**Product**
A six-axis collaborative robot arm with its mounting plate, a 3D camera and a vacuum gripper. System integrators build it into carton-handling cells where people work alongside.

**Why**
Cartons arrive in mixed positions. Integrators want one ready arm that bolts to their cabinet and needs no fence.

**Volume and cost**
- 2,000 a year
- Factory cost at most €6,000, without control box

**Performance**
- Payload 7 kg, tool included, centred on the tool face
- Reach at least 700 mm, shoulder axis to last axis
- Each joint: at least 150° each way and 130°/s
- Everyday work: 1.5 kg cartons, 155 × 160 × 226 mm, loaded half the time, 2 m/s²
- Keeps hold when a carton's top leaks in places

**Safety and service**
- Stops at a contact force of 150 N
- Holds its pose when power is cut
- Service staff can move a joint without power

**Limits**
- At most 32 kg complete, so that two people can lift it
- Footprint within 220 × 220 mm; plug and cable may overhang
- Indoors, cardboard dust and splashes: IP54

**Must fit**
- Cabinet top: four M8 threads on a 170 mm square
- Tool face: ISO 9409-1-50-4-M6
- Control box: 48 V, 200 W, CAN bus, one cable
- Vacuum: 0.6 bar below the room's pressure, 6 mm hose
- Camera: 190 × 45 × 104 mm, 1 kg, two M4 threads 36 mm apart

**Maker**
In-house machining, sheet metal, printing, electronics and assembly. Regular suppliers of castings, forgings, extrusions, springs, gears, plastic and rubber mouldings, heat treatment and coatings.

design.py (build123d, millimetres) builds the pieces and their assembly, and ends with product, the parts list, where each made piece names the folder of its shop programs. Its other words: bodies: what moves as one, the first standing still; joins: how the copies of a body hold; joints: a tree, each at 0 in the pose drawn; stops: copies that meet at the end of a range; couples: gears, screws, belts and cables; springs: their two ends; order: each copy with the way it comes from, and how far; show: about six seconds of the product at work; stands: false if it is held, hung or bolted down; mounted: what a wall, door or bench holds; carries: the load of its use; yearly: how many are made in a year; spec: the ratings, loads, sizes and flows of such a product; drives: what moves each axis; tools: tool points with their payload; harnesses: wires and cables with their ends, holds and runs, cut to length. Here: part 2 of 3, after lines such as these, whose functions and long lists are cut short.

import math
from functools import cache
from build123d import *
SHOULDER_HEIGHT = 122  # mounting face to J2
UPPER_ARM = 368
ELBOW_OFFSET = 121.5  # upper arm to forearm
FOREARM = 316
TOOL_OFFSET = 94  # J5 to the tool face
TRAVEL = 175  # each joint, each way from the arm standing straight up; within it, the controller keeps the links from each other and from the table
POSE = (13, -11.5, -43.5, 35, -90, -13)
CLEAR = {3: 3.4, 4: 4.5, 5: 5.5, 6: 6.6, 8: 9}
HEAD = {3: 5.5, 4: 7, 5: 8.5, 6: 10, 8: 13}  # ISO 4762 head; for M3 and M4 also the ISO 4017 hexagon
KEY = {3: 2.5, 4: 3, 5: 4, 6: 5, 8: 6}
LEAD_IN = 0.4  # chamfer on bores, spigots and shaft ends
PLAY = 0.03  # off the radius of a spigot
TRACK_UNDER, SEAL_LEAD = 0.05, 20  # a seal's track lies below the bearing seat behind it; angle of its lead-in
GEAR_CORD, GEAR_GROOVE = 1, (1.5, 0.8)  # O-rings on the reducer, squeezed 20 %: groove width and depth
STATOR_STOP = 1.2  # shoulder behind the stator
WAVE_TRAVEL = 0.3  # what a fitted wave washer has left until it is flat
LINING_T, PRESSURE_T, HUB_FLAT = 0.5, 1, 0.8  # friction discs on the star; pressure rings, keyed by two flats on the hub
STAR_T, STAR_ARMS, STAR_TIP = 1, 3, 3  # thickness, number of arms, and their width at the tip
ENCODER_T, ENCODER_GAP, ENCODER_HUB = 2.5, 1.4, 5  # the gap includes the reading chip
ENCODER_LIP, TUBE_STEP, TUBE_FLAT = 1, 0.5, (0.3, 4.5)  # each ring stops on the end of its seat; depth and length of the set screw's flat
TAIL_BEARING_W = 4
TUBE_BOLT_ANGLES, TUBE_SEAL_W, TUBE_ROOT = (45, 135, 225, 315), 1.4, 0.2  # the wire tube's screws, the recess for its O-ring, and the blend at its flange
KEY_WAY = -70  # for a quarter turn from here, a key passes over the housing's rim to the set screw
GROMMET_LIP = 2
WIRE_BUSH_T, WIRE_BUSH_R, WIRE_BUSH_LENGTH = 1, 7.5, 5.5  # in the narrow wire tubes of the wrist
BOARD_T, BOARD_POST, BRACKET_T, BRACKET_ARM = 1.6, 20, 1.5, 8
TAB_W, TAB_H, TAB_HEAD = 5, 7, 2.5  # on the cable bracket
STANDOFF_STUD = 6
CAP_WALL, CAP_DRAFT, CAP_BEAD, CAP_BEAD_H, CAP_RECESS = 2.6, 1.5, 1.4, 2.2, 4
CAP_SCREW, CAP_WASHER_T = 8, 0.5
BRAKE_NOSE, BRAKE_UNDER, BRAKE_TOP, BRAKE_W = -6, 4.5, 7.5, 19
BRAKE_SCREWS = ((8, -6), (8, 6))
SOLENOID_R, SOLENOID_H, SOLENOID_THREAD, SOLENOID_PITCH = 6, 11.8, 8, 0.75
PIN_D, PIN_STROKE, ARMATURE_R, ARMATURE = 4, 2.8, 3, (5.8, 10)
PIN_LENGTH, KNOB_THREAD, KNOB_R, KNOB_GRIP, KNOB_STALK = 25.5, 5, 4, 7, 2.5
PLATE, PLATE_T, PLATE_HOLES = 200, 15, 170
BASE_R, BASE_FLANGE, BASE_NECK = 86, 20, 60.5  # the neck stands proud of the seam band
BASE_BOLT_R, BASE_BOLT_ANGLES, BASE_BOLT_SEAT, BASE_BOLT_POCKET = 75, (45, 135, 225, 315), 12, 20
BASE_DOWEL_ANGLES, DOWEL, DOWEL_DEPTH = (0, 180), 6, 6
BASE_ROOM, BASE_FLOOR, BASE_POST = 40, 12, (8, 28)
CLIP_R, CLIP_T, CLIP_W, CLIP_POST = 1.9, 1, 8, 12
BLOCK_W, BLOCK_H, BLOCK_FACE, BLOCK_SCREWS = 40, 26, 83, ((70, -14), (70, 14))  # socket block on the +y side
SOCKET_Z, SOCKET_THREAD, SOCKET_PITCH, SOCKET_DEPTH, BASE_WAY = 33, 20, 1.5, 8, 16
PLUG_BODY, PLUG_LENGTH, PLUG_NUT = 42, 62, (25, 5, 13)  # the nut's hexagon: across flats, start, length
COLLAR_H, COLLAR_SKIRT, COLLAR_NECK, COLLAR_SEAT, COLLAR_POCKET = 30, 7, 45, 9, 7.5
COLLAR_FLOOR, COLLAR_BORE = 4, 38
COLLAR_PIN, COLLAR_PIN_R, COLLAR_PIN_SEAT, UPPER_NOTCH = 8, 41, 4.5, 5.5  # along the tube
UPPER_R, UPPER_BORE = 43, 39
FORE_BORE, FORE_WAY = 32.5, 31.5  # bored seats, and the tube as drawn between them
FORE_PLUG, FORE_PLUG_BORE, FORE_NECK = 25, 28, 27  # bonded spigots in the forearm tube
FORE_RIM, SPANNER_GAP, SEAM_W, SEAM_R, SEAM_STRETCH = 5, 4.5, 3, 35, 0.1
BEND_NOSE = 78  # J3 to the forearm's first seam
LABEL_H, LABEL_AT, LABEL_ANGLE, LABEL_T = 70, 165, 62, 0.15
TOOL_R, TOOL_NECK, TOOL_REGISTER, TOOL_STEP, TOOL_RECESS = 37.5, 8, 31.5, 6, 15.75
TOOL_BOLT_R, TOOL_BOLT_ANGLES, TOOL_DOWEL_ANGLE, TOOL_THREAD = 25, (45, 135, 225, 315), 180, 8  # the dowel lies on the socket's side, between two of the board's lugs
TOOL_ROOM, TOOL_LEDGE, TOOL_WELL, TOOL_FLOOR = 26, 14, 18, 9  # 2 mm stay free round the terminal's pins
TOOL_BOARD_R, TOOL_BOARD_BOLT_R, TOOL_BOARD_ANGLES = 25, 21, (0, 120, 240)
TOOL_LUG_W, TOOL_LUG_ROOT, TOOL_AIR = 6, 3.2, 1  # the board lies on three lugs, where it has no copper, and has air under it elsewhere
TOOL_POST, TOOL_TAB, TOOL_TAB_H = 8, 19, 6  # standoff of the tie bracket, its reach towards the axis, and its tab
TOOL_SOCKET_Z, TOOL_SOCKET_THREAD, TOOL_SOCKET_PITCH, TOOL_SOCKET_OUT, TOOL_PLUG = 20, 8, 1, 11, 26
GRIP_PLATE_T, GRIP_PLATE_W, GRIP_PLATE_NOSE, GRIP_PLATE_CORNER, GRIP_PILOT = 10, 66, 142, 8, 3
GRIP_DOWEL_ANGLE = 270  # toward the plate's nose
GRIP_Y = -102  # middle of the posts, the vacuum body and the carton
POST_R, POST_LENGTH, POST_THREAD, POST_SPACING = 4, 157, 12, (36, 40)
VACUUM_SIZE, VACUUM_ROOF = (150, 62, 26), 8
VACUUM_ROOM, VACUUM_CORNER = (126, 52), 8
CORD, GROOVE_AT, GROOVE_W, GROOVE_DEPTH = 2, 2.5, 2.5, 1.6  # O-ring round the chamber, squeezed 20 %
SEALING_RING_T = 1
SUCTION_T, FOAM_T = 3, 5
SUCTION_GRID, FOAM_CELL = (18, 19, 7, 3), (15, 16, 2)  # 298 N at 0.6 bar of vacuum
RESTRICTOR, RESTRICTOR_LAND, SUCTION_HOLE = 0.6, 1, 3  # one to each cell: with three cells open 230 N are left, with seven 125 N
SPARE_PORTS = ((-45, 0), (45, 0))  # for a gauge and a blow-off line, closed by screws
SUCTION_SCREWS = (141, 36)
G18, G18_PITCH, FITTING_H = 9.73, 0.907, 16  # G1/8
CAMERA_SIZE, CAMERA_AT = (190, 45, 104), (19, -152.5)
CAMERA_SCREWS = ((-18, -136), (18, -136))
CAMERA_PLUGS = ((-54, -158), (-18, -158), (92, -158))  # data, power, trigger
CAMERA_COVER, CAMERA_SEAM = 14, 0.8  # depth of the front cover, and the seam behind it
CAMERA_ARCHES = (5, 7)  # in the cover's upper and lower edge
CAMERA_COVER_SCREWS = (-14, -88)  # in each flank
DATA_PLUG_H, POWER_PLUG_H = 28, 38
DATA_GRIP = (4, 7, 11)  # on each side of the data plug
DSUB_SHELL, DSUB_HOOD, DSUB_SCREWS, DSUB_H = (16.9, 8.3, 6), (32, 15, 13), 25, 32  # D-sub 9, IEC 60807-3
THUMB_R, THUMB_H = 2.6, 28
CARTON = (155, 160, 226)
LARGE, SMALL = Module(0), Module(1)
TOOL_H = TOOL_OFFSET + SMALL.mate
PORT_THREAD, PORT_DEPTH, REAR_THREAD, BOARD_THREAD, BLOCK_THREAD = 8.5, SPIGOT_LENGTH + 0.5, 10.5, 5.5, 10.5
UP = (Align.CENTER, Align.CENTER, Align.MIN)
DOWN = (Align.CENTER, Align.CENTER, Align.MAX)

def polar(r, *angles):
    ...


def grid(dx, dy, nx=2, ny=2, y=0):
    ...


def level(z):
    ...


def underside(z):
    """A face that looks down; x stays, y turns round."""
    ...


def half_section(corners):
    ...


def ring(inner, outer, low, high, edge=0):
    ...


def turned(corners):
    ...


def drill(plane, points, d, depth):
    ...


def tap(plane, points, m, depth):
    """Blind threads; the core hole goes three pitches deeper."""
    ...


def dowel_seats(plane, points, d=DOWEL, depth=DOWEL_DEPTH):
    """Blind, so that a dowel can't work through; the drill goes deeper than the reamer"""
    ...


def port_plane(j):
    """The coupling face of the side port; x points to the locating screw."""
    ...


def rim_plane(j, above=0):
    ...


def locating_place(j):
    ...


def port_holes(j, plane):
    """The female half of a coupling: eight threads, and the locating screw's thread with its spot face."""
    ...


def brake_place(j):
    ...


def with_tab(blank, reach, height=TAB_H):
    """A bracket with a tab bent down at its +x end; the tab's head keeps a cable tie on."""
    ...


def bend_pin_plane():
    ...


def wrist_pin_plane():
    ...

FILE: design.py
def tool_end_section():
    j = SMALL
    return [(0, TOOL_STEP), (TOOL_RECESS, TOOL_STEP), (TOOL_RECESS, 0, LEAD_IN), (TOOL_REGISTER, 0, 0.5), (TOOL_REGISTER, TOOL_STEP), (TOOL_R, TOOL_STEP, 1),
            (TOOL_R, TOOL_H - TOOL_NECK), (j.port_r, TOOL_H - TOOL_NECK + 0.5), (j.port_r, TOOL_H, 0.3),
            (j.spigot, TOOL_H, LEAD_IN), (j.spigot, TOOL_H - PORT_DEPTH), (TOOL_ROOM, TOOL_H - PORT_DEPTH), (TOOL_ROOM, TOOL_LEDGE), (TOOL_WELL, TOOL_LEDGE), (TOOL_WELL, TOOL_FLOOR), (0, TOOL_FLOOR)]


def tool_socket_plane():
    return Plane((0.5 - TOOL_R, 0, TOOL_SOCKET_Z), z_dir=(-1, 0, 0))


def tool_relief():
    with BuildSketch() as relief:
        Circle(TOOL_ROOM)
        with Locations(*[Rot(0, 0, a) * Pos(TOOL_WELL - 1, 0) for a in TOOL_BOARD_ANGLES]):
            Rectangle(TOOL_ROOM, TOOL_LUG_W, align=(Align.MIN, Align.CENTER), mode=Mode.SUBTRACT)
        fillet([v for v in relief.vertices() if math.hypot(v.X, v.Y) > TOOL_BOARD_R], TOOL_LUG_ROOT)
    return relief.sketch


@cache
def make_tool_end():
    with BuildPart() as end:
        revolve(half_section(tool_end_section()), Axis.Z)
        extrude(level(TOOL_LEDGE) * tool_relief(), -TOOL_AIR, mode=Mode.SUBTRACT)
        port_holes(SMALL, level(TOOL_H))
        tap(underside(0), polar(TOOL_BOLT_R, *TOOL_BOLT_ANGLES), 6, TOOL_THREAD)
        drill(underside(0), polar(TOOL_BOLT_R, TOOL_DOWEL_ANGLE), DOWEL + 0.02, DOWEL_DEPTH + 1)
        drill(underside(0), polar(TOOL_BOLT_R, TOOL_DOWEL_ANGLE), DOWEL - 0.2, DOWEL_DEPTH + 2)
        tap(level(TOOL_LEDGE), polar(TOOL_BOARD_BOLT_R, *TOOL_BOARD_ANGLES), 3, BOARD_THREAD)
        drill(tool_socket_plane().offset(1), [(0, 0)], 12, 1)
        drill(tool_socket_plane(), [(0, 0)], TOOL_SOCKET_THREAD, TOOL_R - TOOL_ROOM)
    return end.part


@cache
def make_tool_board():
    with BuildPart() as board:
        Cylinder(TOOL_BOARD_R, BOARD_T, align=UP)
        drill(level(BOARD_T), polar(TOOL_BOARD_BOLT_R, *TOOL_BOARD_ANGLES), 3.2, BOARD_T)
    return board.part


def tie_bracket_blank():
    """Its heel lies against the wall of the tool end, so that it can't turn on its screw."""
    with BuildSketch() as blank:
        Rectangle(2 * (TOOL_ROOM - TOOL_BOARD_BOLT_R - 0.4), BRACKET_ARM)
        Rectangle(TOOL_TAB - 2 * BRACKET_T, TAB_W, align=(Align.MIN, Align.CENTER))
        Circle(1.6, mode=Mode.SUBTRACT)
    return blank.sketch


@cache
def make_tie_bracket():  # takes the twist of J6's wires off the tool board's terminals
    return with_tab(tie_bracket_blank(), TOOL_TAB, TOOL_TAB_H)


# ================================================================ gripper
def gripper_plate_outline():
    with BuildSketch() as outline:
        with Locations((0, GRIP_PLATE_W / 2)):
            RectangleRounded(GRIP_PLATE_W, GRIP_PLATE_NOSE + GRIP_PLATE_W / 2, GRIP_PLATE_CORNER, align=(Align.CENTER, Align.MAX))
    return outline.sketch


@cache
def make_gripper_plate():
    with BuildPart() as plate:
        extrude(gripper_plate_outline(), -GRIP_PLATE_T)
        revolve(half_section([(0, 0), (TOOL_RECESS - PLAY, 0), (TOOL_RECESS - PLAY, GRIP_PILOT, LEAD_IN), (0, GRIP_PILOT)]), Axis.Z)  # ISO 9409-1 pilot
        drill(Plane.XY, polar(TOOL_BOLT_R, *TOOL_BOLT_ANGLES), CLEAR[6], GRIP_PLATE_T)
        drill(underside(-GRIP_PLATE_T), polar(TOOL_BOLT_R, *TOOL_BOLT_ANGLES), 11, 0.5)
        dowel_seats(Plane.XY, polar(TOOL_BOLT_R, GRIP_DOWEL_ANGLE))
        drill(Plane.XY, grid(*POST_SPACING, y=GRIP_Y) + list(CAMERA_SCREWS), CLEAR[4], GRIP_PLATE_T)
    return plate.part


def post_section():
    return ring(0, POST_R, 0, POST_LENGTH, 0.3)


@cache
def make_post():
    with BuildPart() as post:
        revolve(half_section(post_section()), Axis.Z)
        for end in (underside(0), level(POST_LENGTH)):
            tap(end, [(0, 0)], 4, POST_THREAD)
    return post.part


def vacuum_outline():
    with BuildSketch() as outline:
        RectangleRounded(*VACUUM_SIZE[:2], 2)
    return outline.sketch


def chamber_outline(beyond=0):
    with BuildSketch() as outline:
        RectangleRounded(*(size + 2 * beyond for size in VACUUM_ROOM), VACUUM_CORNER + beyond)
    return outline.sketch


@cache
def make_vacuum_body():
    height = VACUUM_SIZE[2]
    with BuildPart() as body:
        extrude(vacuum_outline(), height)
        extrude(chamber_outline(), height - VACUUM_ROOF, mode=Mode.SUBTRACT)
        with BuildSketch():  # the O-ring's groove
            add(chamber_outline(GROOVE_AT + GROOVE_W / 2))
            add(chamber_outline(GROOVE_AT - GROOVE_W / 2), mode=Mode.SUBTRACT)
        extrude(amount=GROOVE_DEPTH, mode=Mode.SUBTRACT)
        drill(level(height), grid(*POST_SPACING), CLEAR[4], VACUUM_ROOF)
        drill(level(height), [(0, 0)], G18, VACUUM_ROOF)
        drill(level(height), SPARE_PORTS, 4, VACUUM_ROOF)
        tap(underside(0), grid(*SUCTION_SCREWS), 3, 8)
    return body.part


def suction_plate_blank():
    with BuildPart() as blank:
        extrude(vacuum_outline(), SUCTION_T)
        drill(level(SUCTION_T), grid(*SUCTION_SCREWS), CLEAR[3], SUCTION_T)
    return blank.part


@cache
def make_suction_plate():
    with BuildPart() as plate:
        add(suction_plate_blank())
        drill(level(SUCTION_T), grid(*SUCTION_GRID), SUCTION_HOLE, SUCTION_T - RESTRICTOR_LAND)
        drill(level(SUCTION_T), grid(*SUCTION_GRID), RESTRICTOR, SUCTION_T)
    return plate.part


@cache
def make_foam_pad():
    with BuildPart() as pad:
        with BuildSketch():
            add(vacuum_outline())
            with Locations(*grid(SUCTION_SCREWS[0] + 6, SUCTION_SCREWS[1])):  # room for the screw heads
                SlotCenterToCenter(6, 6.5, mode=Mode.SUBTRACT)
            with Locations(*grid(*SUCTION_GRID)):
                RectangleRounded(*FOAM_CELL, mode=Mode.SUBTRACT)
        extrude(amount=FOAM_T)
    return pad.part


# ================================================================ bought parts
def hexagon(plane, across, amount, mode=Mode.ADD):
    with BuildSketch(plane) as outline:
        RegularPolygon(across / 2, 6, major_radius=False)
    extrude(outline.sketch, amount, mode=mode)


@cache
def make_cap_screw(m, length):  # ISO 4762
    with BuildPart() as screw:
        revolve(half_section([(0, -length), (m / 2, -length, 0.12 * m), (m / 2, 0), (HEAD[m] / 2, 0), (HEAD[m] / 2, m, 0.1 * m), (0, m)]), Axis.Z)
        hexagon(level(m), KEY[m], -0.55 * m, Mode.SUBTRACT)
    return screw.part


@cache
def make_sealing_screw():  # ISO 7380 M3 on a captive nylon washer
    t = CAP_WASHER_T
    with BuildPart() as screw:
        with BuildSketch(Plane.XZ):
            with BuildLine():
                shank = Polyline((1.3, t + 1.65), (0, t + 1.65), (0, t - CAP_SCREW), (1.1, t - CAP_SCREW), (1.5, t + 0.4 - CAP_SCREW), (1.5, 0), (3.5, 0), (3.5, t), (2.85, t), (2.85, t + 0.4))
                RadiusArc(shank @ 1, shank @ 0, -3)
            make_face()
        revolve(axis=Axis.Z)
        hexagon(level(t + 1.65), 2, -1.1, Mode.SUBTRACT)
    return screw.part


@cache
def make_button_screw(length):  # ISO 7380 M3
    with BuildPart() as screw:
        with BuildSketch(Plane.XZ):
            with BuildLine():
                shank = Polyline((1.3, 1.65), (0, 1.65), (0, -length), (1.1, -length), (1.5, 0.4 - length), (1.5, 0), (2.85, 0), (2.85, 0.3))
                RadiusArc(shank @ 1, shank @ 0, -3)
            make_face()
        revolve(axis=Axis.Z)
        hexagon(level(1.65), 2, -1.1, Mode.SUBTRACT)
    return screw.part


@cache
def make_coupling_screw(j, length):  # ISO 4017 with a captive ISO 7092 washer
    with BuildPart() as screw:
        revolve(half_section([(0, -length), (j.m / 2, -length, 0.12 * j.m), (j.m / 2, 0), (j.m, 0), (j.m, j.washer_t), (0, j.washer_t)]), Axis.Z)
        hexagon(level(j.washer_t), HEAD[j.m], 0.7 * j.m - 0.1)
        split(bisect_by=level(j.washer_t - length))
    return screw.part


@cache
def make_set_screw():  # ISO 4026 M3x4
    with BuildPart() as screw:
        revolve(half_section(ring(0, 1.5, -4, 0, 0.4)), Axis.Z)
        hexagon(Plane.XY, 1.5, -2, Mode.SUBTRACT)
    return screw.part


@cache
def make_dowel(d, length):
    return turned(ring(0, d / 2, 0, length, 0.1 * d))


def standoff_thread(length):
    return min(STANDOFF_STUD + 1, length - 2)


@cache
def make_standoff(length):
    with BuildPart() as standoff:
        hexagon(Plane.XY, HEAD[3], length)
        Cylinder(1.5, STANDOFF_STUD, align=DOWN)
        drill(level(length), [(0, 0)], 3, standoff_thread(length))
    return standoff.part


@cache
def make_circular_spline(j):  # the output; its fine teeth are drawn smooth
    with BuildPart() as spline:
        revolve(half_section(ring(j.teeth_r + 0.05, j.spline_r, j.spline, j.spline + j.spline_w, 0.5)), Axis.Z)
        drill(underside(j.spline), polar(j.spline_bolt_r, *j.gear_angles), CLEAR[j.m], j.spline_w)
    return spline.part


def roller_track(j, gap):
    middle, roller = j.race + j.race_w / 2, j.race_w / 6
    return [(j.race_r + gap, middle - roller), (j.race_r + gap + roller, middle), (j.race_r + gap, middle + roller)]


@cache
def make_output_inner_ring(j):  # with its crossed rollers
    low, high = j.spline + j.spline_w, j.race + j.race_w - 1
    with BuildPart() as inner:
        revolve(half_section([(j.teeth_r + 1, low), (j.race_r, low, 0.5), *roller_track(j, 0), (j.race_r, high), (j.teeth_r + 1, high, 1)]), Axis.Z)
        drill(underside(low), polar(j.spline_bolt_r, *j.gear_angles), j.m, 3 * j.m)
    return inner.part


@cache
def make_output_outer_ring(j):
    high = j.race + j.race_w
    with BuildPart() as outer:
        revolve(half_section([(j.race_r + 0.06, j.race), (j.gear_r, j.race, 0.2), (j.gear_r, high), (j.race_r + 0.06, high), *roller_track(j, 0.06)[::-1]]), Axis.Z)
        drill(level(high), polar(j.gear_bolt_r, *j.gear_angles), CLEAR[j.m], j.race_w)
    return outer.part


@cache
def make_flexspline(j):
    brim, wall, teeth = j.front - j.brim, 0.6, j.spline + j.spline_w
    with BuildPart() as hat:
        revolve(half_section([(j.teeth_r - 0.9, j.spline + 0.6), (j.teeth_r - 0.05, j.spline + 0.6), (j.teeth_r - 0.05, teeth), (j.teeth_r - 0.3, teeth + 1), (j.teeth_r - 0.3, brim, 0.8), (j.gear_r, brim),
                              (j.gear_r, j.front), (j.brim_r, j.front, LEAD_IN), (j.brim_r, brim + wall), (j.teeth_r - 0.9, brim + wall, 1.1)]), Axis.Z)
        drill(level(j.front), polar(j.gear_bolt_r, *j.gear_angles), CLEAR[j.m], j.brim)
    return hat.part


@cache
def make_wave_generator(j):  # its oval of a few tenths is drawn round
    low, high, ball, track = j.spline + 1, j.spline + j.spline_w, 0.07 * j.teeth_r, 0.82 * j.teeth_r
    with BuildPart() as plug:
        revolve(half_section(ring(j.nose_r, j.teeth_r - 1, low, high, 0.2)), Axis.Z)
        revolve(half_section(ring(track - 0.8 * ball, track + 0.8 * ball, low, (low + high) / 2)), Axis.Z, mode=Mode.SUBTRACT)
        with Locations((0, 0, (low + high) / 2)):
            with PolarLocations(track, 23):
                Sphere(ball)
    return plug.part


@cache
def make_stator(j):
    with BuildPart() as stack:
        with BuildSketch(level(j.stator)):
            Circle(j.stator_r - PLAY)
            Circle(j.gap_r, mode=Mode.SUBTRACT)
            with PolarLocations(j.gap_r, j.slots):
                Rectangle(2.4, 1.2, mode=Mode.SUBTRACT)
        extrude(amount=j.stack)
    return stack.part


@cache
def make_end_winding(j):
    inner, outer = j.gap_r + 1.3, j.stator_r - STATOR_STOP - 0.6
    with BuildPart() as coils:
        revolve(half_section([(inner, 0), (outer, 0), (outer, j.coil, 1.2), (inner, j.coil, 1.2)]), Axis.Z)
        with Locations((0, 0, j.coil)):
            with PolarLocations((inner + outer) / 2, j.slots):
                Box(outer - inner + 2, 1, 1.5 * j.coil, mode=Mode.SUBTRACT)
    return coils.part


@cache
def make_rotor(j):
    with BuildPart() as rotor:
        with BuildSketch(level(j.stator - 2)):
            Circle(j.gap_r - 0.6)
            Circle(j.rotor_r, mode=Mode.SUBTRACT)
            with PolarLocations(j.gap_r - 0.6, j.poles):
                Rectangle(4, 0.5, mode=Mode.SUBTRACT)
        extrude(amount=j.stack + 4)
    return rotor.part


def bearing_sizes(j, tail):
    """Radii of bore and outside, width, and thickness of the inner ring."""
    return (j.tube_r, j.tail_bearing_r, TAIL_BEARING_W, 0.9) if tail else (j.shaft_r, j.bearing_r, j.bearing_w, 1.5)


def ball_track(j, tail, gap, mode):
    bore, outside, w, t = bearing_sizes(j, tail)
    with Locations((0, 0, w / 2)):
        Torus((bore + outside) / 2, (outside - bore) / 2 - 0.6 * t + gap, mode=mode)


@cache
def make_bearing_inner_ring(j, tail=False):
    bore, _, w, t = bearing_sizes(j, tail)
    with BuildPart() as inner:
        revolve(half_section(ring(bore, bore + t, 0, w, 0.2 * t)), Axis.Z)
        ball_track(j, tail, PLAY, Mode.SUBTRACT)
    return inner.part


@cache
def make_bearing_outer_ring(j, tail=False):  # with its balls and shields
    bore, outside, w, t = bearing_sizes(j, tail)
    inner, shield = bore + t + 0.05, outside - t - 0.5
    with BuildPart() as outer:
        revolve(half_section([(inner, 0.4), (shield, 0.4), (shield, 0), (outside, 0, 0.2 * t), (outside, w, 0.2 * t), (shield, w), (shield, w - 0.4), (inner, w - 0.4)]), Axis.Z)
        ball_track(j, tail, -PLAY, Mode.ADD)
    return outer.part


@cache
def make_shaft_seal(j):  # its lip faces the grease
    lip, w = j.shaft_r - TRACK_UNDER, j.bearing_w
    return turned([(lip, 1.2), (lip + 0.8, 0.4), (lip + 1.8, 0.4), (lip + 1.8, w - 1.4), (j.bearing_r - 1.3, w - 1.4), (j.bearing_r - 1.3, 0), (j.bearing_r, 0), (j.bearing_r, w, 0.5), (lip + 0.8, w)])


@cache
def make_inner_seal(j):  # closes the way between motor shaft and wire tube; its lip faces the grease
    lip, w = j.tube_r, j.inner_seal_w
    return turned([(lip, 0.8), (lip + 0.3, 0.4), (lip + 0.7, 0.4), (lip + 0.9, w - 0.8), (j.tail_r - 0.7, w - 0.8), (j.tail_r - 0.7, 0), (j.tail_r, 0), (j.tail_r, w, 0.3), (lip + 0.3, w)])


@cache
def make_gear_o_ring(r):  # as it lies in its groove
    with BuildPart() as seal:
        with Locations((0, 0, -GEAR_GROOVE[1] / 2)):
            Torus(r, GEAR_CORD / 2)
    return seal.part


def wave_washer_radii(j, brake):
    return (j.hub_r + 0.2, j.hub_flange) if brake else (j.bearing_r - 2, j.bearing_r - 0.3)


@cache
def make_wave_washer(j, brake):  # drawn higher than its gap by its preload
    waves, thickness, squeeze = j.brake_spring if brake else j.bearing_spring
    wave = (WAVE_TRAVEL + squeeze) / 2
    rims = [Edge.make_spline([(*polar(r, a)[0], wave * (1 + math.cos(math.radians(waves * a))) - squeeze / 2) for a in range(0, 360, 15)], periodic=True)
            for r in wave_washer_radii(j, brake)]
    with BuildPart() as washer:
        extrude(Face.make_surface_from_curves(*rims), amount=thickness, dir=(0, 0, 1))
    return washer.part


@cache
def make_friction_disc(j):
    return turned(ring(j.hub_r + 0.25, j.hub_flange, 0, LINING_T))


@cache
def make_circlip(j):  # DIN 471
    groove, thickness = j.clip
    with BuildPart() as clip:
        with BuildSketch():
            with Locations((0, 0.4)):
                Circle(groove + 2.6)
            with Locations((0, -groove - 1.5)):
                RectangleRounded(10, 4.6, 1)
            Circle(groove, mode=Mode.SUBTRACT)
            Rectangle(2, 2 * groove, align=(Align.CENTER, Align.MAX), mode=Mode.SUBTRACT)
            with Locations((-3, -groove - 1.8), (3, -groove - 1.8)):
                Circle(1, mode=Mode.SUBTRACT)
        extrude(amount=thickness)
    return clip.part


@cache
def make_motor_encoder(j):
    seat, bore, top = j.hub_r + PLAY / 2, j.tube_r + 0.5, j.motor_ring + ENCODER_T
    return turned([(bore, j.hub_top), (seat, j.hub_top), (seat, j.motor_ring), (j.ring_r, j.motor_ring, 0.3), (j.ring_r, top, 0.3), (bore, top)])


def set_screw_place(j):
    return Pos(TUBE_FLAT[0] - j.tube_seat - 4, 0, j.tube_end - 1.9) * Rot(0, -90, 0)


@cache
def make_output_encoder(j):
    hub, disc, top = j.tube_seat + 4 - TUBE_FLAT[0], j.output_ring + ENCODER_T, j.tube_end + ENCODER_LIP
    with BuildPart() as encoder:
        revolve(half_section([(j.tube_seat, j.output_ring, 0.3), (j.ring_r, j.output_ring), (j.ring_r, disc), (hub, disc), (hub, top, 0.3),
                              (j.tube_bore, top, 0.5), (j.tube_bore, j.tube_end), (j.tube_seat, j.tube_end)]), Axis.Z)
        drill(Plane(set_screw_place(j)), [(0, 0)], 3, 5)
    return encoder.part


@cache
def make_solenoid():  # from the tip of its nose
    nose, guide = BRAKE_TOP - BRAKE_UNDER, PIN_D / 2 + 0.04
    top, stop = nose + SOLENOID_H, ARMATURE[0] - PIN_STROKE
    return turned([(guide, 0), (SOLENOID_THREAD / 2, 0, 0.4), (SOLENOID_THREAD / 2, nose), (SOLENOID_R, nose), (SOLENOID_R, top, 0.5), (1.55, top), (1.55, top - 0.8), (2.2, top - 0.8),
                   (2.2, ARMATURE[1]), (ARMATURE_R + 0.05, ARMATURE[1]), (ARMATURE_R + 0.05, stop), (guide, stop)])


@cache
def make_brake_pin():  # with its armature and an M3 stem; drawn pulled in
    return turned([(0, 0), (PIN_D / 2, 0, 0.3), (PIN_D / 2, ARMATURE[0]), (ARMATURE_R, ARMATURE[0]), (ARMATURE_R, ARMATURE[1]), (1.5, ARMATURE[1]), (1.5, PIN_LENGTH, 0.4), (0, PIN_LENGTH)])


BRAKE_SPRING = BRAKE_TOP - BRAKE_UNDER + SOLENOID_H - 0.8 - ARMATURE[1]  # fitted; 9 mm free


@cache
def make_brake_spring():  # a coil, drawn as a tube
    return turned(ring(1.7, 2, 0, BRAKE_SPRING))


@cache
def make_grommet(j):
    bore, hole, flange = j.grommet
    with BuildPart() as grommet:
        revolve(half_section(ring(0, flange, 0, GROMMET_LIP)), Axis.Z)
        fillet(grommet.edges().filter_by(GeomType.CIRCLE), 0.4 * GROMMET_LIP)
        mirror(about=level(-BRACKET_T / 2))
        Cylinder(hole, BRACKET_T, align=DOWN)
        drill(level(GROMMET_LIP), [(0, 0)], 2 * bore, BRACKET_T + 2 * GROMMET_LIP)
        fillet([e for e in grommet.edges().filter_by(GeomType.CIRCLE) if math.isclose(e.radius, bore)], 0.2 * GROMMET_LIP)
    return grommet.part


@cache
def make_wire_bush():
    outer, t, low = SMALL.mouth, WIRE_BUSH_T, WIRE_BUSH_T - WIRE_BUSH_LENGTH
    tip = outer - 0.8 * t * math.tan(math.radians(30))
    with BuildPart() as bush:
        revolve(half_section([(outer - t, low), (tip, low), (outer, low + 0.8 * t), (outer, 0), (WIRE_BUSH_R, 0), (WIRE_BUSH_R, t), (outer - t, t, 0.3 * t)]), Axis.Z)
        fillet(bush.edges().filter_by(GeomType.CIRCLE).group_by(Axis.Z)[-1].sort_by(SortBy.RADIUS)[-1], 0.2 * t)
    return bush.part


@cache
def make_cable_clip():
    eye = (-BASE_POST[0], CLIP_R + CLIP_T)
    with BuildPart() as clip:
        with BuildSketch(Plane.XZ):
            with Locations((eye[0], 0)):
                Rectangle(CLIP_W / 2 - eye[0], 2 * CLIP_T, align=Align.MIN)
            with Locations(eye):
                Circle(CLIP_R + CLIP_T)
                Circle(CLIP_R, mode=Mode.SUBTRACT)
        extrude(amount=CLIP_W / 2, both=True)
        Hole(CLEAR[3] / 2)
    return clip.part


@cache
def make_base_socket():
    with BuildPart() as socket:
        revolve(half_section([(0, -SOCKET_DEPTH), (SOCKET_THREAD / 2, -SOCKET_DEPTH, 0.8), (SOCKET_THREAD / 2, 0), (12.5, 0), (12.5, 3, 0.5), (10, 3), (10, 14, 0.5), (8, 14), (8, 4), (0, 4)]), Axis.Z)
        with Locations(*[(x, y, 4) for x, y in polar(4, 45, 135, 225, 315)]):  # contacts
            Cylinder(1.2, 8, align=UP)
    return socket.part


@cache
def make_base_plug():
    with BuildPart() as plug:
        revolve(half_section([(0, 14), (10, 14), (10, 4), (12, 4, 0.5), (12, 20, 1), (10, 20), (10, PLUG_BODY), (8, PLUG_BODY), (8, PLUG_BODY - 10), (0, PLUG_BODY - 10)]), Axis.Z)
        across, start, length = PLUG_NUT
        hexagon(level(start), across, length)
        drill(underside(4), [(0, 0)], SOCKET_THREAD, 10)
    return plug.part


@cache
def make_plug_gland():
    with BuildPart() as gland:
        revolve(half_section([(4.5, -8), (8, -8, 0.8), (8, 0), (9, 0), (9, PLUG_LENGTH - PLUG_BODY, 3), (4.5, PLUG_LENGTH - PLUG_BODY)]), Axis.Z)
        hexagon(Plane.XY, 19, 4)
        hexagon(level(7), 19, 8)
    return gland.part


@cache
def make_tool_socket():
    r = TOOL_SOCKET_THREAD / 2
    return turned([(0, -8), (r, -8, 0.5), (r, 0), (5.5, 0), (5.5, 3, 0.4), (r, 3), (r, TOOL_SOCKET_OUT, 0.4), (2.8, TOOL_SOCKET_OUT), (2.8, 5), (0, 5)])


@cache
def make_tool_plug():
    r = TOOL_SOCKET_THREAD / 2
    return turned([(0, 7), (r, 7), (r, 0), (5.5, 0, 0.4), (5.5, 9, 0.4), (4.5, 9), (4.5, 18), (2.8, TOOL_PLUG), (0, TOOL_PLUG)])


@cache
def make_data_plug():
    with BuildPart() as plug:
        revolve(half_section([(0, 7), (6, 7), (6, 0), (10, 0, 0.5), (10, 12, 1), (7.5, 12), (7.5, DATA_PLUG_H - 4), (4.5, DATA_PLUG_H), (0, DATA_PLUG_H)]), Axis.Z)
        with Locations(*[(x, y, DATA_PLUG_H - 4.5) for x, y in polar(8, 0, 180)]):
            Box(*DATA_GRIP, align=DOWN)
    return plug.part


@cache
def make_dsub_plug():  # moulded, with two captive thumb screws
    width, depth, height = DSUB_HOOD
    with BuildPart() as plug:
        with BuildSketch():
            RectangleRounded(width, depth, 3)
        extrude(amount=height)
        with BuildSketch(level(height)):
            RectangleRounded(DSUB_SCREWS - 2 * THUMB_R - 1, depth - 1, 5)
        extrude(amount=DSUB_H - height, taper=9)
        with Locations(*[(x, y, height) for x, y in polar(DSUB_SCREWS / 2, 0, 180)]):
            Cylinder(THUMB_R, THUMB_H - height, align=UP)
            Cylinder(1.5, height + 4, align=DOWN)
        Box(*DSUB_SHELL, align=UP, mode=Mode.SUBTRACT)
    return plug.part


@cache
def make_power_plug():
    return turned([(0, 7), (4, 7), (4, 0), (5.5, 0, 0.4), (5.5, 16, 0.4), (4.5, 16), (4.5, 19), (5.2, 19), (5.2, 30), (3.5, POWER_PLUG_H), (0, POWER_PLUG_H)])

def dsub_nuts():
    x, y = CAMERA_PLUGS[2]
    return [(x + side * DSUB_SCREWS / 2, y) for side in (1, -1)]


@cache
def make_camera():  # its top face is at z = 0
    cover_screw = make_button_screw(6)
    with BuildPart() as camera:
        with BuildSketch():
            with Locations(CAMERA_AT):
                RectangleRounded(*CAMERA_SIZE[:2], 5)
        extrude(amount=-CAMERA_SIZE[2])
        chamfer(camera.faces().filter_by(Axis.Z).edges(), 1)
        with BuildSketch(Plane.XZ.offset(CAMERA_SIZE[1] / 2 - CAMERA_AT[1])):
            for z, rise in zip((0, -CAMERA_SIZE[2]), CAMERA_ARCHES):
                with Locations((CAMERA_AT[0], z)):
                    Ellipse(CAMERA_SIZE[0] / 2 - 12, rise)
        extrude(amount=-3, mode=Mode.SUBTRACT)
        seam = CAMERA_AT[1] - CAMERA_SIZE[1] / 2 + CAMERA_COVER
        with BuildSketch(Plane.XZ.offset(-seam)):
            with Locations((CAMERA_AT[0], -CAMERA_SIZE[2] / 2)):
                Rectangle(CAMERA_SIZE[0], CAMERA_SIZE[2])
                Rectangle(CAMERA_SIZE[0] - 2 * CAMERA_SEAM, CAMERA_SIZE[2], mode=Mode.SUBTRACT)
        extrude(amount=-CAMERA_SEAM, mode=Mode.SUBTRACT)
        for side in (1, -1):
            for z in CAMERA_COVER_SCREWS:
                flank = Plane((CAMERA_AT[0] + side * CAMERA_SIZE[0] / 2, seam - 5, z), z_dir=(side, 0, 0))
                drill(flank, [(0, 0)], 6.5, 1.5)
                add(flank.offset(-1.5).location * cover_screw)
        drill(underside(-CAMERA_SIZE[2]), [(CAMERA_AT[0] + x, -CAMERA_AT[1]) for x in (-70, 0, 70)], 26, 3)  # two lenses and the projector
        drill(Plane.XY, CAMERA_SCREWS, 4, 8)
        for place, r in zip(CAMERA_PLUGS, (6, 4)):
            with Locations(place):
                Cylinder(r, 7, align=UP)
        with Locations(CAMERA_PLUGS[2]):
            Box(*DSUB_SHELL, align=UP)
        drill(Plane.XY, dsub_nuts(), 3, 5)
    return camera.part


@cache
def make_fitting():
    with BuildPart() as fitting:
        revolve(half_section([(0, -5.5), (G18 / 2, -5.5, 0.5), (G18 / 2, 0), (6, 0), (6, FITTING_H - 3), (4.5, FITTING_H - 3), (4.5, FITTING_H - 1.5), (6, FITTING_H - 1.5), (6, FITTING_H), (0, FITTING_H)]), Axis.Z)
        hexagon(Plane.XY, 13, 6)
        Hole(2)
    return fitting.part


@cache
def make_o_ring():  # as it lies in its groove
    path = (Pos(0, 0, GROOVE_DEPTH / 2) * chamber_outline(GROOVE_AT)).wire()
    with BuildPart() as seal:
        with BuildSketch(Plane(path @ 0, z_dir=path % 0)):
            Circle(CORD / 2)
        sweep(path=path)
    return seal.part


@cache
def make_sealing_ring():  # DIN 7603 for M4
    return turned(ring(2.1, 4, 0, SEALING_RING_T))


@cache
def make_label():
    with BuildPart() as label:
        revolve(half_section(ring(UPPER_R + PLAY, UPPER_R + LABEL_T, -LABEL_H / 2, LABEL_H / 2)), Axis.Z, LABEL_ANGLE)
    return label.part


@cache
def make_carton():
    with BuildPart() as carton:
        Box(*CARTON, align=DOWN)
        fillet(carton.edges(), 2)
    return carton.part


# ================================================================ the chain of frames
def turn(angle):
    return Rot(0, 0, angle)


def lift(z):
    return Pos(0, 0, z)


def point(frame, x=0, y=0, z=0):
    return [round(v, 4) for v in (frame * Pos(x, y, z)).position]


def way(frame, x=0, y=0, z=1):
    return [round(v, 7) for v in ((frame * Pos(x, y, z)).position - frame.position).normalized()]


def at(frame, points, z, over=False):
    return [frame * Pos(x, y, z) * Rot(180 * over, 0, 0) for x, y in points]


LARGE_PORT, SMALL_PORT = port_plane(LARGE).location, port_plane(SMALL).location
BASE = lift(PLATE_T)
OUT1 = BASE * lift(SHOULDER_HEIGHT) * turn(180)
CASE1 = OUT1 * turn(POSE[0])
OUT2 = CASE1 * LARGE_PORT * lift(-LARGE.mate)
CASE2 = OUT2 * turn(POSE[1])
CASE3 = CASE2 * Pos(UPPER_ARM, 0, 0) * turn(180)
OUT3 = CASE3 * turn(180 + POSE[2])
BEND = OUT3 * lift(-ELBOW_OFFSET)
CASE4 = BEND * Pos(FOREARM, 0, 0) * Rot(0, 180, 0)
OUT4 = CASE4 * turn(POSE[3])
CASE5 = OUT4 * lift(SMALL.mate) * SMALL_PORT.inverse()
OUT5 = CASE5 * turn(POSE[4])
CASE6 = OUT5 * lift(SMALL.mate) * SMALL_PORT.inverse()
OUT6 = CASE6 * turn(POSE[5])
TOOL_END = OUT6 * lift(-TOOL_OFFSET)
TOOL = TOOL_END * turn(TOOL_DOWEL_ANGLE - GRIP_DOWEL_ANGLE)
BLOCK = BASE * turn(90) * lift(BASE_FLANGE)
BASE_SOCKET = BLOCK * Pos(BLOCK_FACE, 0, SOCKET_Z - BASE_FLANGE) * Rot(0, 90, 0)
BASE_CLIP = BASE * Pos(*BASE_POST, BASE_FLOOR + CLIP_POST)
TOOL_TIE = TOOL_END * Pos(TOOL_BOARD_BOLT_R, 0, TOOL_LEDGE + BOARD_T + TOOL_POST + BRACKET_T)
TOOL_SOCKET = TOOL_END * tool_socket_plane().location
VACUUM = TOOL * Pos(0, GRIP_Y, -GRIP_PLATE_T - POST_LENGTH - VACUUM_SIZE[2])

LINKS = ("base", "shoulder", "upper arm", "forearm", "wrist 1", "wrist 2", "tool")
# size, frame of the housing, frame of the output, and the links that carry them
MODULES = ((LARGE, CASE1, OUT1, "shoulder", "base"), (LARGE, CASE2, OUT2, "upper arm", "shoulder"), (LARGE, CASE3, OUT3, "upper arm", "forearm"),
           (SMALL, CASE4, OUT4, "forearm", "wrist 1"), (SMALL, CASE5, OUT5, "wrist 1", "wrist 2"), (SMALL, CASE6, OUT6, "wrist 2", "tool"))

# ================================================================ copies, joins and order of assembly
PLACES, BODIES = {}, {link: [] for link in LINKS}
JOINS, JOINTS, COUPLES, DRIVES, STOPS, SPRINGS, ORDER = [], [], [], [], [], [], []


def place(piece, body, *places):
    """Sets copies of a piece on a body, and gives their names."""
    have = PLACES.setdefault(piece, [])
    names = [f"{piece}-{len(have) + k + 1}" for k in range(len(places))]
    have += places
    BODIES.setdefault(body, []).extend(names)
    return names


def screws(m, length, body, places):
    return place(f"Screw M{m}x{length}", body, *places)


def put(copies, frame, side, travel):
    """A step along the z of a frame, from its + or - side."""
    return {"put": copies, "from": way(frame, z=side), "travel": travel}


def group(name, first, *steps):
    ORDER.append({"group": name, "steps": [{"put": first}, *steps]})
    return ["@" + name]


def join(a, b, how):
    JOINS.append([a[0], b[0], how])


def build_module(n):
    """One joint, built and run in on the bench."""
    j, case, output, fixed, driven = MODULES[n - 1]
    spins, slips, slides, far = f"J{n} rotor", f"J{n} brake star", f"J{n} brake pin", j.top - j.mate + 20

    def part(piece, body=fixed, *places):
        return place(f"{j.name} {piece}", body, *(places or [output if body == driven else case]))

    def bearing(z):
        return part("bearing inner ring", spins, case * lift(z)) + part("bearing outer ring", fixed, case * lift(z))

    def standoffs(length, angles, z):
        return put(place(f"Standoff M3x{length}", fixed, *at(case, polar(j.post_r, *angles), z)), case, 1, 70)

    housing, shaft, rotor, stator = part("housing"), part("motor shaft", spins), part("rotor", spins), part("stator")
    windings = part("end winding", fixed, case * lift(j.stator_end), case * lift(j.stator) * Rot(180, 0, 0))
    front_bearing, rear_bearing = bearing(j.front_bearing), bearing(j.rear_bearing)
    front, seal, rear = part("front plate"), part("shaft seal", fixed, case * lift(j.seal)), part("rear plate")
    generator, flexspline, spline = part("wave generator", spins), part("flexspline"), part("circular spline", driven)
    reducer = flexspline + part("output bearing outer ring") + part("output bearing inner ring", driven) + spline + generator
    clocked = case * turn(KEY_WAY + (round((case.inverse() * output).orientation.Z, 3) - KEY_WAY) % 90)  # of the tube's four places, the one where a key reaches its set screw
    flange, tube = part("output flange", driven), part("wire tube", driven, clocked)
    hub, inner_seal, motor_encoder = part("brake hub", spins), part("inner seal", spins, case * lift(j.tail)), part("motor encoder ring", spins)
    tail_bearing = part("tail bearing outer ring", spins, case * lift(j.tail_bearing)) + part("tail bearing inner ring", driven, case * lift(j.tail_bearing))
    star, star_washer = part("brake star", slips, case * turn(j.brake_angle) * lift(j.star)), part("brake wave washer", spins, case * lift(j.pressure + PRESSURE_T))
    discs = part("friction disc", slips, case * lift(j.star - LINING_T), case * lift(j.star + STAR_T))
    pressure_rings = part("pressure ring", spins, case * lift(j.pressure), case * lift(j.groove - PRESSURE_T))
    brake = case * brake_place(j)
    nose = brake * lift(BRAKE_UNDER)
    solenoid, pin, spring = place("Brake solenoid", fixed, nose), place("Brake pin", slides, nose), place("Brake spring", fixed, nose * lift(ARMATURE[1]))
    for a, b, how in ((stator, housing, "glue"), (rotor, shaft, "glue"), (front_bearing, shaft, "press"), (rear_bearing, shaft, "press"), (seal, front, "press"), (generator, shaft, "press"),
                      (hub, shaft, "press"), (inner_seal, hub, "press"), (tail_bearing, hub, "press"), (motor_encoder, hub, "glue"), (discs, star, "glue"), (discs[1:], star, "glue")):
        join(a, b, how)

    rotor_group = group(f"J{n} rotor", shaft, put(rotor, case, 1, 70), put(front_bearing, case, -1, 60), put(rear_bearing, case, 1, 40))
    front_group = group(f"J{n} front plate", front, put(seal, case, -1, 20), put(part("front O-ring", fixed, *at(case, [(0, 0)], j.front, True)), case, -1, 20))
    flange_steps = [put(part("output O-ring", driven, output * lift(j.spline)), case, 1, 20),
                    put(part("tube O-ring", driven, *at(output, [(0, 0)], j.mate, True)), case, -1, 20),
                    put(tube, case, -1, far),
                    put(part("tube screw", driven, *at(output, polar(j.tube_bolt_r, *TUBE_BOLT_ANGLES), j.tube_foot, True)), case, -1, 20)]
    if j is SMALL:
        wire_bush = place("Wire bush", driven, *at(output, [(0, 0)], j.tube_foot, True))
        join(wire_bush, tube, "press")
        flange_steps.append(put(wire_bush, case, -1, 20))
    flange_group = group(f"J{n} output", flange, *flange_steps)
    star_group = group(f"J{n} star", star, put(discs[:1], case, -1, 20), put(discs[1:], case, 1, 20))
    circlip = part("circlip", spins, case * lift(j.groove))
    hub_group = group(f"J{n} brake hub", hub, *[put(copies, case, 1, 30) for copies in (inner_seal, tail_bearing, star_group, pressure_rings[:1], star_washer, pressure_rings[1:], circlip)])
    brake_group = group(f"J{n} solenoid", place("Brake bracket", fixed, brake), put(solenoid + pin + spring, case, 1, 20))
    module = group(
        f"J{n}", housing,
        put(stator + windings, case, -1, 100),
        put(rear, case, 1, 70),
        put(screws(j.m, j.rear_screw, fixed, at(case, polar(j.rear_bolt_r, *j.rib_angles), j.rear)), case, 1, 70),
        put(part("bearing wave washer", fixed, case * lift(j.rear_bearing + j.bearing_w)), case, -1, 100),
        put(rotor_group, case, -1, far),
        put(front_group, case, -1, 70),
        put(reducer, case, -1, 70),
        put(screws(j.m, j.gear_screw, fixed, at(case, polar(j.gear_bolt_r, *j.gear_angles), j.race, True)), case, -1, 70),
        put(hub_group, case, 1, 70),
        put(motor_encoder, case, 1, 40),
        put(flange_group, case, -1, far),
        put(screws(j.m, j.spline_screw, driven, at(output, polar(j.spline_bolt_r, *j.gear_angles), j.mate, True)), case, -1, 50),
        put(brake_group, case, 1, 70),
        put(screws(3, 12, fixed, at(brake, BRAKE_SCREWS, BRAKE_TOP)), case, 1, 70),
        standoffs(BOARD_POST, j.board_angles, j.rear),
        put(part("drive board", fixed, case * lift(j.board)), case, 1, 50),
        put(screws(3, 6, fixed, at(case, polar(j.post_r, *j.board_angles), j.board + BOARD_T)), case, 1, 40),
        put(part("output encoder ring", driven, clocked), case, 1, 50),
        put(place("Set screw", driven, clocked * set_screw_place(j)), clocked * set_screw_place(j), 1, 70),
        put(part("release knob", slides, nose * lift(PIN_LENGTH - KNOB_THREAD)), case, 1, 30),
        standoffs(j.posts[0], j.post_angles, j.rear),
        put(part("cable bracket", fixed, case * lift(j.bracket)), case, 1, 30),
        put(part("grommet", fixed, case * lift(j.bracket + BRACKET_T)), case, 1, 20),
        standoffs(j.posts[1], j.post_angles, j.bracket + BRACKET_T))

    axis = {"at": point(case, z=j.race + j.race_w / 2), "axis": way(case)}
    JOINTS.insert(n - 1, {"name": f"J{n}", "type": "hinge", "on": LINKS[n - 1], "moves": LINKS[n], **axis, "range": [-TRAVEL - POSE[n - 1], TRAVEL - POSE[n - 1]]})
    JOINTS.append({"name": spins, "type": "hinge", "on": fixed, "moves": spins, **axis})
    # at the discs' friction of 0.35 the star holds 1.6 N m, 198 at the joint (small: 0.4 and 41), and slips beyond it in an emergency stop
    JOINTS.append({"name": slips, "type": "hinge", "on": spins, "moves": slips, "at": point(case, z=j.star), "axis": way(case), "holds_by": star_washer + pressure_rings[:1] + discs[1:]})
    JOINTS.append({"name": slides, "type": "slide", "on": fixed, "moves": slides, "at": point(nose), "axis": way(case, z=-1), "range": [0, PIN_STROKE]})
    STOPS.extend({"joint": slides, "at": end, "between": pin + solenoid} for end in (0, PIN_STROKE))
    SPRINGS.append({"copy": spring[0], "from": [fixed, point(nose, z=ARMATURE[1] + BRAKE_SPRING)], "to": [slides, point(nose, z=ARMATURE[1])]})
    COUPLES.append({"follows": spins, "drive": f"J{n}", "ratio": j.ratio if driven == LINKS[n] else -j.ratio, "between": generator + spline, "unit": True})
    DRIVES.insert(n - 1, {"joint": f"J{n}", "by": stator + rotor, "rated": j.rated, "peak": j.peak, "speed": j.speed, "brake": True})
    return module


def locate(j, port, body):
    ORDER.append(put(place(f"{j.name} locating screw", body, port * locating_place(j)), port * locating_place(j), 1, 20))


def coupling_screws(j, port, body, piece=None, rim=None):
    places = [port * turn(a) * Pos(j.couple_r, 0, rim or j.flange_rim) for a in j.couple_angles]
    return put(place(piece or f"{j.name} coupling screw", body, *places), port, 1, 20)


def twist_on(copies, j, port, side):
    """The keyhole coupling: over the screw heads, then a short twist."""
    ORDER.append({**put(copies, port, side, 30), "turn": {"at": point(port), "axis": way(port), "angle": -side * j.twist}})


def pinned(name, copies, piece, body, seat):
    """An end of a link, with the dowel that clocks it."""
    dowel = place(piece, body, seat)
    join(dowel, copies, "press")
    return group(name, copies, put(dowel, seat, 1, 40))


def close_seam(n):
    j, _, output, _, body = MODULES[n - 1]
    locate(j, output * lift(j.mate), body)
    sliding_ring, band = place(f"{j.name} sliding ring", body, output), place(f"{j.name} seam band", body, output)
    ORDER.append({"put": sliding_ring, "in_place": "opened"})  # the split ring is sprung open
    ORDER.append({"put": band, "in_place": "opened"})  # the band is endless: it waits on the barrel, and is stretched over the ring


def build_arm():
    modules = [build_module(n) for n in range(1, 7)]
    large_ports, small_ports = [f * lift(LARGE.mate) for f in (OUT1, OUT2, OUT3)], [f * lift(SMALL.mate) for f in (OUT4, OUT5, OUT6)]

    # base, J1 and J2
    socket, plug = place("Base socket", "base", BASE_SOCKET), place("Base plug", "base", BASE_SOCKET)
    ORDER.extend([{"put": place("Mounting plate", "base", Pos())},
                  put(place("Dowel", "base", *at(BASE, polar(BASE_BOLT_R, *BASE_DOWEL_ANGLES), -DOWEL_DEPTH)), BASE, 1, 20),
                  put(place("Base", "base", BASE), BASE, 1, 20),
                  put(screws(8, 25, "base", at(BASE, polar(BASE_BOLT_R, *BASE_BOLT_ANGLES), BASE_BOLT_SEAT)), BASE, 1, 70),
                  put(place(f"Standoff M3x{CLIP_POST}", "base", BASE_CLIP * lift(-CLIP_POST)), BASE, 1, 50),
                  put(place("Socket block", "base", BLOCK), BASE, 1, 40),
                  put(screws(4, 30, "base", at(BLOCK, BLOCK_SCREWS, BLOCK_H - 4.5)), BASE, 1, 50),
                  put(socket, BASE_SOCKET, 1, 20),
                  put(place("Cable clip", "base", BASE_CLIP), BASE, 1, 40),
                  put(screws(3, 6, "base", [BASE_CLIP * lift(2 * CLIP_T)]), BASE, 1, 40)])
    join(["Socket block-1"], ["Base-1"], "glue")  # bedded in sealant round the cable way; its screws hold it
    for n in (1, 2):
        ORDER.append(coupling_screws(LARGE, large_ports[n - 1], LINKS[n - 1]))
        twist_on(modules[n - 1], LARGE, large_ports[n - 1], 1)
        close_seam(n)

    # upper arm and J3
    lower, upper = CASE2 * LARGE_PORT, CASE3 * LARGE_PORT
    tube, collars = place("Upper tube", "upper arm", lower * lift(COLLAR_FLOOR)), place("Collar", "upper arm", lower, upper)
    label_place = lower * lift(UPPER_ARM / 2 - LARGE.port) * turn(LABEL_AT - LABEL_ANGLE / 2)
    label = place("Rating label", "upper arm", label_place)
    for other in (collars[:1], collars[1:], label):
        join(other, tube, "glue")
    ends = [put(pinned(f"collar {k + 1}", [collars[k]], "Collar dowel", "upper arm", port * Pos(-COLLAR_PIN_R, 0, COLLAR_FLOOR - COLLAR_PIN_SEAT)), port, -1, 40) for k, port in enumerate((lower, upper))]
    link = group("upper link", tube, *ends, {"put": label, "from": way(lower, -1, 0, 0), "travel": 20})
    for copies, port, side in ((link, lower, 1), (modules[2], upper, -1)):
        ORDER.append(put(copies, port, side, 20))
        locate(LARGE, port, "upper arm")
        for angle in LARGE.couple_angles:  # each comes in beside the tube, then down its recess
            seat = port * turn(angle) * Pos(LARGE.couple_r, 0, COLLAR_SEAT)
            ORDER.append({"put": place("Collar screw", "upper arm", seat), "path": [[90 * v for v in way(seat)], [40 * v for v in way(seat, 1, 0, 0)]]})

    # forearm and wrist
    nose, wrist = BEND * Plane.YZ.offset(BEND_NOSE).location, CASE4 * SMALL_PORT
    bend, tube, flange = place("Elbow bend", "forearm", BEND), place("Forearm tube", "forearm", nose * lift(SEAM_W)), place("Forearm flange", "forearm", wrist)
    join(tube, bend, "glue")
    join(flange, tube, "glue")
    bend = pinned("elbow end", bend, "Forearm dowel", "forearm", BEND * bend_pin_plane().location * lift(FORE_PLUG_BORE - FORE_BORE))
    flange = pinned("wrist end", flange, "Forearm dowel", "forearm", wrist * wrist_pin_plane().location * lift(FORE_PLUG_BORE - FORE_BORE))
    link = group("forearm link", bend, put(place("Seam ring", "forearm", nose), nose, 1, 40), put(tube, nose, 1, 40), put(flange, nose, 1, 40), coupling_screws(LARGE, large_ports[2], "forearm"))
    twist_on(link, LARGE, large_ports[2], -1)
    close_seam(3)
    twist_on(group("J4 with screws", modules[3], coupling_screws(SMALL, wrist, "forearm", "Forearm coupling screw", FORE_RIM)), SMALL, wrist, -1)
    locate(SMALL, wrist, "forearm")
    ORDER.append({"put": place("Wrist ring", "forearm", wrist * lift(FORE_RIM)), "in_place": "opened"})  # endless: it waits on the tube, and is stretched into its groove
    for n in (4, 5):
        twist_on(group(f"J{n + 1} with screws", modules[n], coupling_screws(SMALL, small_ports[n - 4], LINKS[n])), SMALL, small_ports[n - 4], -1)
        close_seam(n)

    # tool end
    end = group("tool end", place("Tool end", "tool", TOOL_END),
                put(place("Tool board", "tool", TOOL_END * lift(TOOL_LEDGE)), TOOL, 1, 40),
                put(screws(3, 6, "tool", at(TOOL_END, polar(TOOL_BOARD_BOLT_R, *TOOL_BOARD_ANGLES[1:]), TOOL_LEDGE + BOARD_T)), TOOL, 1, 40),
                put(place(f"Standoff M3x{TOOL_POST}", "tool", TOOL_TIE * lift(-BRACKET_T - TOOL_POST)), TOOL, 1, 40),
                put(place("Tie bracket", "tool", TOOL_TIE * Rot(0, 180, 0)), TOOL, 1, 40),
                put(screws(3, 6, "tool", [TOOL_TIE]), TOOL, 1, 40),
                put(place("Tool socket", "tool", TOOL_SOCKET), TOOL_SOCKET, 1, 20),
                coupling_screws(SMALL, small_ports[2], "tool"))
    twist_on(end, SMALL, small_ports[2], -1)
    close_seam(6)

    # caps, once the wires are connected
    for n, (j, case, _, body, _) in enumerate(MODULES, 1):
        cap, gasket = place(f"{j.name} cap", body, case), place(f"{j.name} cap gasket", body, case * rim_plane(j).location)
        join(gasket, cap, "glue")
        ORDER.extend([put(group(f"J{n} cap", cap, put(gasket, case, -1, 30)), case, 1, 60),
                      put(place("Cap screw", body, *at(case, polar(j.post_r, *j.post_angles), j.boss + CAP_WALL)), case, 1, 20)])
    plug = group("plug", plug, put(place("Plug gland", "base", BASE_SOCKET * lift(PLUG_BODY)), BASE_SOCKET, 1, 20))
    ORDER.append(put(plug, BASE_SOCKET, 1, 20))


def build_gripper():
    plate, dowel = place("Gripper plate", "tool", TOOL), place("Dowel", "tool", *at(TOOL, polar(TOOL_BOLT_R, GRIP_DOWEL_ANGLE), -DOWEL_DEPTH))
    suction, pad = place("Suction plate", "tool", VACUUM * lift(-SUCTION_T)), place("Foam pad", "tool", VACUUM * lift(-SUCTION_T - FOAM_T))
    roof = VACUUM_SIZE[2]
    JOINS.extend([["Dowel-1", "Mounting plate-1", "press"], ["Dowel-2", "Mounting plate-1", "press"]])
    join(dowel, plate, "press")
    join(pad, suction, "glue")
    hand = group("gripper", place("Vacuum body", "tool", VACUUM),
                 put(place("Hose fitting", "tool", VACUUM * lift(roof)), TOOL, 1, 20),
                 put(place("Sealing ring", "tool", *at(VACUUM, SPARE_PORTS, roof)), TOOL, 1, 20),
                 put(screws(4, 8, "tool", at(VACUUM, SPARE_PORTS, roof + SEALING_RING_T)), TOOL, 1, 20),
                 put(place("Post", "tool", *at(VACUUM, grid(*POST_SPACING), roof)), TOOL, 1, 30),
                 put(place("Sealing ring", "tool", *at(VACUUM, grid(*POST_SPACING), roof - VACUUM_ROOF, True)), TOOL, -1, 30),
                 put(screws(4, 16, "tool", at(VACUUM, grid(*POST_SPACING), roof - VACUUM_ROOF - SEALING_RING_T, True)), TOOL, -1, 45),
                 put(place("O-ring", "tool", VACUUM), TOOL, -1, 20),
                 put(suction, TOOL, -1, 20),
                 put(screws(3, 10, "tool", at(VACUUM, grid(*SUCTION_SCREWS), -SUCTION_T, True)), TOOL, -1, 20),
                 put(pad, TOOL, -1, 20),
                 put(plate, TOOL, 1, 20),
                 put(screws(4, 20, "tool", at(TOOL, grid(*POST_SPACING, y=GRIP_Y), 0)), TOOL, 1, 30),
                 put(dowel, TOOL, 1, 20))
    ORDER.extend([put(hand, TOOL, -1, 20),
                  put(screws(6, 16, "tool", at(TOOL, polar(TOOL_BOLT_R, *TOOL_BOLT_ANGLES), 0.5 - GRIP_PLATE_T, True)), TOOL, -1, 30),
                  {"put": place("Camera", "tool", TOOL * lift(-GRIP_PLATE_T)), "from": way(TOOL, 0, -1, 0), "travel": 30},
                  put(screws(4, 16, "tool", at(TOOL, CAMERA_SCREWS, 0)), TOOL, 1, 25),
                  put([place(piece, "tool", TOOL * Pos(*xy, -GRIP_PLATE_T))[0] for piece, xy in zip(("Data plug", "Power plug", "D-sub plug"), CAMERA_PLUGS)], TOOL, 1, 20),
                  put(place("Trigger plug", "tool", TOOL_SOCKET * lift(TOOL_SOCKET_OUT - 7)), TOOL_SOCKET, 1, 15),
                  put(place("Carton", "tool", VACUUM * lift(-SUCTION_T - FOAM_T)), TOOL, -1, 20)])  # held by the vacuum


build_arm()
build_gripper()


# ================================================================ wiring
# 48 V, 8 A without end and 25 A for a second, from the control box, where it is fused and a braking resistor holds it under 52 V: base socket, then from board to board on J1 and J2, then the tool board.
# Stop: the button's two contactors part the arm from supply and braking resistor. The arm's DC link, 1.1 mF, then sinks under 43 V, or a falling load drives it over 55 V, in about 10 ms.
# Either way the window comparator U10 of each drive opens Q9, with no firmware: the gate driver loses its supply and the brake pin drops. Q9 stays open for 0.4 s or more, while the link runs down;
# a motor at top speed holds it at only 35.6 V through the body diodes. The second channel is the controller, which reads the link by a divider of its own, ends the PWM and opens Q7 and Q8.
# CAN bus, 1 Mbit/s from a crystal at each node: the same way on J3 and J4, closed by 120 ohm on the tool board. The arm cable's screen ends in the plug's gland.
# 12 V, 0.6 A, from each drive's converter: U10, and through Q9 the gate driver and the brake solenoid, on J6 with Q7 and Q8 in series. Without it, or with the controller in reset, the spring drops the pin.
# 5 V, 0.25 A, from each drive's second converter: both encoder readers, on the board.
# 3.3 V, 0.1 A, from the 5 V: controller, bus transceiver, current amplifiers, the bridge's thermistor, and the winding's on J7.
# Each motor hangs on its drive's bridge Q1 to Q6 at J5: large 0.165 N m/A, peak 15 A on a plug for 15 A without end; small 0.095 N m/A, peak 5.5 A on a 6 A plug.
# At their top speeds of 2620 and 3030 rpm they induce 37 and 25 V.
# 24 V, 1 A, from the tool board: the M8 socket, with four switched lines and two analogue inputs.
# The camera's 24 V, its network cable and the vacuum hose come from the cabinet through the outside conduit.
def through(frame, *points):
    return [point(frame, *p) for p in points]


def copy_in(n, piece):
    return f"{MODULES[n - 1][0].name} {piece}-{(n - 1) % 3 + 1}"


def board_end(n, ref, **more):
    return {"board": copy_in(n, "drive board"), "ref": ref, **more}


def arch(case, start, socket, top):
    """A loop under the cap, from above one place down to another."""
    return through(case, *[(*(a + f * (b - a) for a, b in zip(start, socket)), top - drop) for f, drop in ((0.1, 4), (0.5, 0), (0.9, 4))])


def module_leads(n):
    j, case, _, body, _ = MODULES[n - 1]
    motor, brake, top = case * turn(-j.brake_angle), case * turn(j.brake_way), j.board + BOARD_T
    solenoid = case * brake_place(j) * turn(-45 if j is LARGE else 70) * lift(BRAKE_TOP + 5)
    size, fork = ("AWG16", 3) if j is LARGE else ("AWG20", 2)
    winding, notch = motor * Pos((j.gap_r + j.stator_r - STATOR_STOP) / 2, 0, j.stator_end + j.coil), polar(j.plate_r - 3, -j.brake_angle)[0]
    x, y, _ = j.sockets["J5"]
    loop = arch(case, notch, (notch[0], y), top + 14) + through(case, (x - 26, y, top + 4)) if j is LARGE else arch(case, notch, (x, y), top + 22)  # the large plug lies on the board
    return [{"name": f"J{n} motor leads", "after": copy_in(n, "cable bracket"),
             "ends": {"motor": {"on": f"{j.name} end winding-{2 * ((n - 1) % 3) + 1}", "by": "lead", "at": point(winding),
                                "out": way(motor, 1, 0, 2), "pins": {str(k + 1): point(winding, *p) for k, p in enumerate(((0, -2.1), (0, 0), (0, 2.1), (-1.8, -0.5), (-1.8, 0.5)))}},
                      "board": board_end(n, "J5", fitted_in_place=True), "sensor": board_end(n, "J7")},
             "holds": {"fork": {"at": point(case, *notch, top + fork), "along": way(case), "body": body}},
             "runs": [{"via": ["motor", j.tails["leads"][0], *through(motor, (j.stator_r + 2.5, 0, j.rear - 2), (j.plate_r - 3, 0, j.rear + 5)), "fork"], "dressed": True},
                      {"via": ["fork", j.tails["leads"][1], *loop, "board"], "dressed": True},
                      {"via": ["fork", j.tails["leads"][2], *arch(case, notch, j.sockets["J7"], top + 12), "sensor"], "dressed": True}],
             "wires": [*[[phase, f"motor.{k + 1}", f"board.{k + 1}", f"{size} {colour} PTFE", j.amps[0]] for k, (phase, colour) in enumerate(zip("UVW", ("red", "white", "black")))],
                       ["WINDING", "motor.4", "sensor.1", "AWG28 yellow PTFE", 0.001], ["GND", "motor.5", "sensor.2", "AWG28 yellow PTFE", 0.001]]},
            {"name": f"J{n} brake leads", "after": copy_in(n, "cable bracket"),
             "ends": {"coil": {"on": f"Brake solenoid-{n}", "by": "lead", "at": point(solenoid, SOLENOID_R), "out": way(solenoid, 1, 0, 0), "row": way(solenoid, 0, 1, 0), "pitch": 1},
                      "board": board_end(n, "J6")},
             "runs": [{"via": ["coil", j.tails["leads"][3], point(brake, j.plate_r - 2.5, 0, top), *arch(case, polar(j.plate_r - 2.5, j.brake_way)[0], j.sockets["J6"], top + 15), "board"], "dressed": True}],
             "wires": [["DRIVE12V", "coil.1", "board.1", "AWG26 red PTFE", 0.25], ["BRAKE", "coil.2", "board.3", "AWG26 black PTFE", 0.25]]}]


def board_ends(n, terminal, socket, **later):
    """The two ends of a wire set on a drive board, and the place where the power wires come down in front of their terminal."""
    j, case = MODULES[n - 1][:2]
    x, y, heading = j.sockets[terminal]
    (dx, dy), = polar(j.lead_in, heading)
    ends = {f"j{n} power": board_end(n, terminal, out=way(case, dx, dy, 0), **later), f"j{n} bus": board_end(n, socket, keyed="either socket will do: both are the same bus", **later)}
    return ends, (x + dx, y + dy, j.board + BOARD_T + 9)


def port_tail(n):
    """A wire set's end at a joint's side port: ends, tie, the runs to the board, and the way out."""
    j, case = MODULES[n - 1][:2]
    ends, (x, y, z) = board_ends(n, "J1", "J3")
    tie, seat = f"j{n} tie", case * Pos(j.tab + j.bundle_r, 0, j.bracket - TAB_H + TAB_HEAD)
    leads = [arch(case, (j.way_r, 0), to, j.bracket + 8) for to in ((x, y + 3), j.sockets["J3"])]
    runs = [[tie, j.tails["port"][0], *leads[0], point(case, x, y, z), f"j{n} power"], {"via": [tie, j.tails["port"][1], *leads[1], f"j{n} bus"], "cover": "twisted"}]
    way_out = through(case, (j.way_r - 0.5, 0, j.board), (j.way_r, 0, j.rear), (j.way_r + 4, 0, 1))
    return ends, {tie: {"tie": copy_in(n, "cable bracket"), "at": point(seat), "along": way(seat)}}, runs, [tie, *way_out]
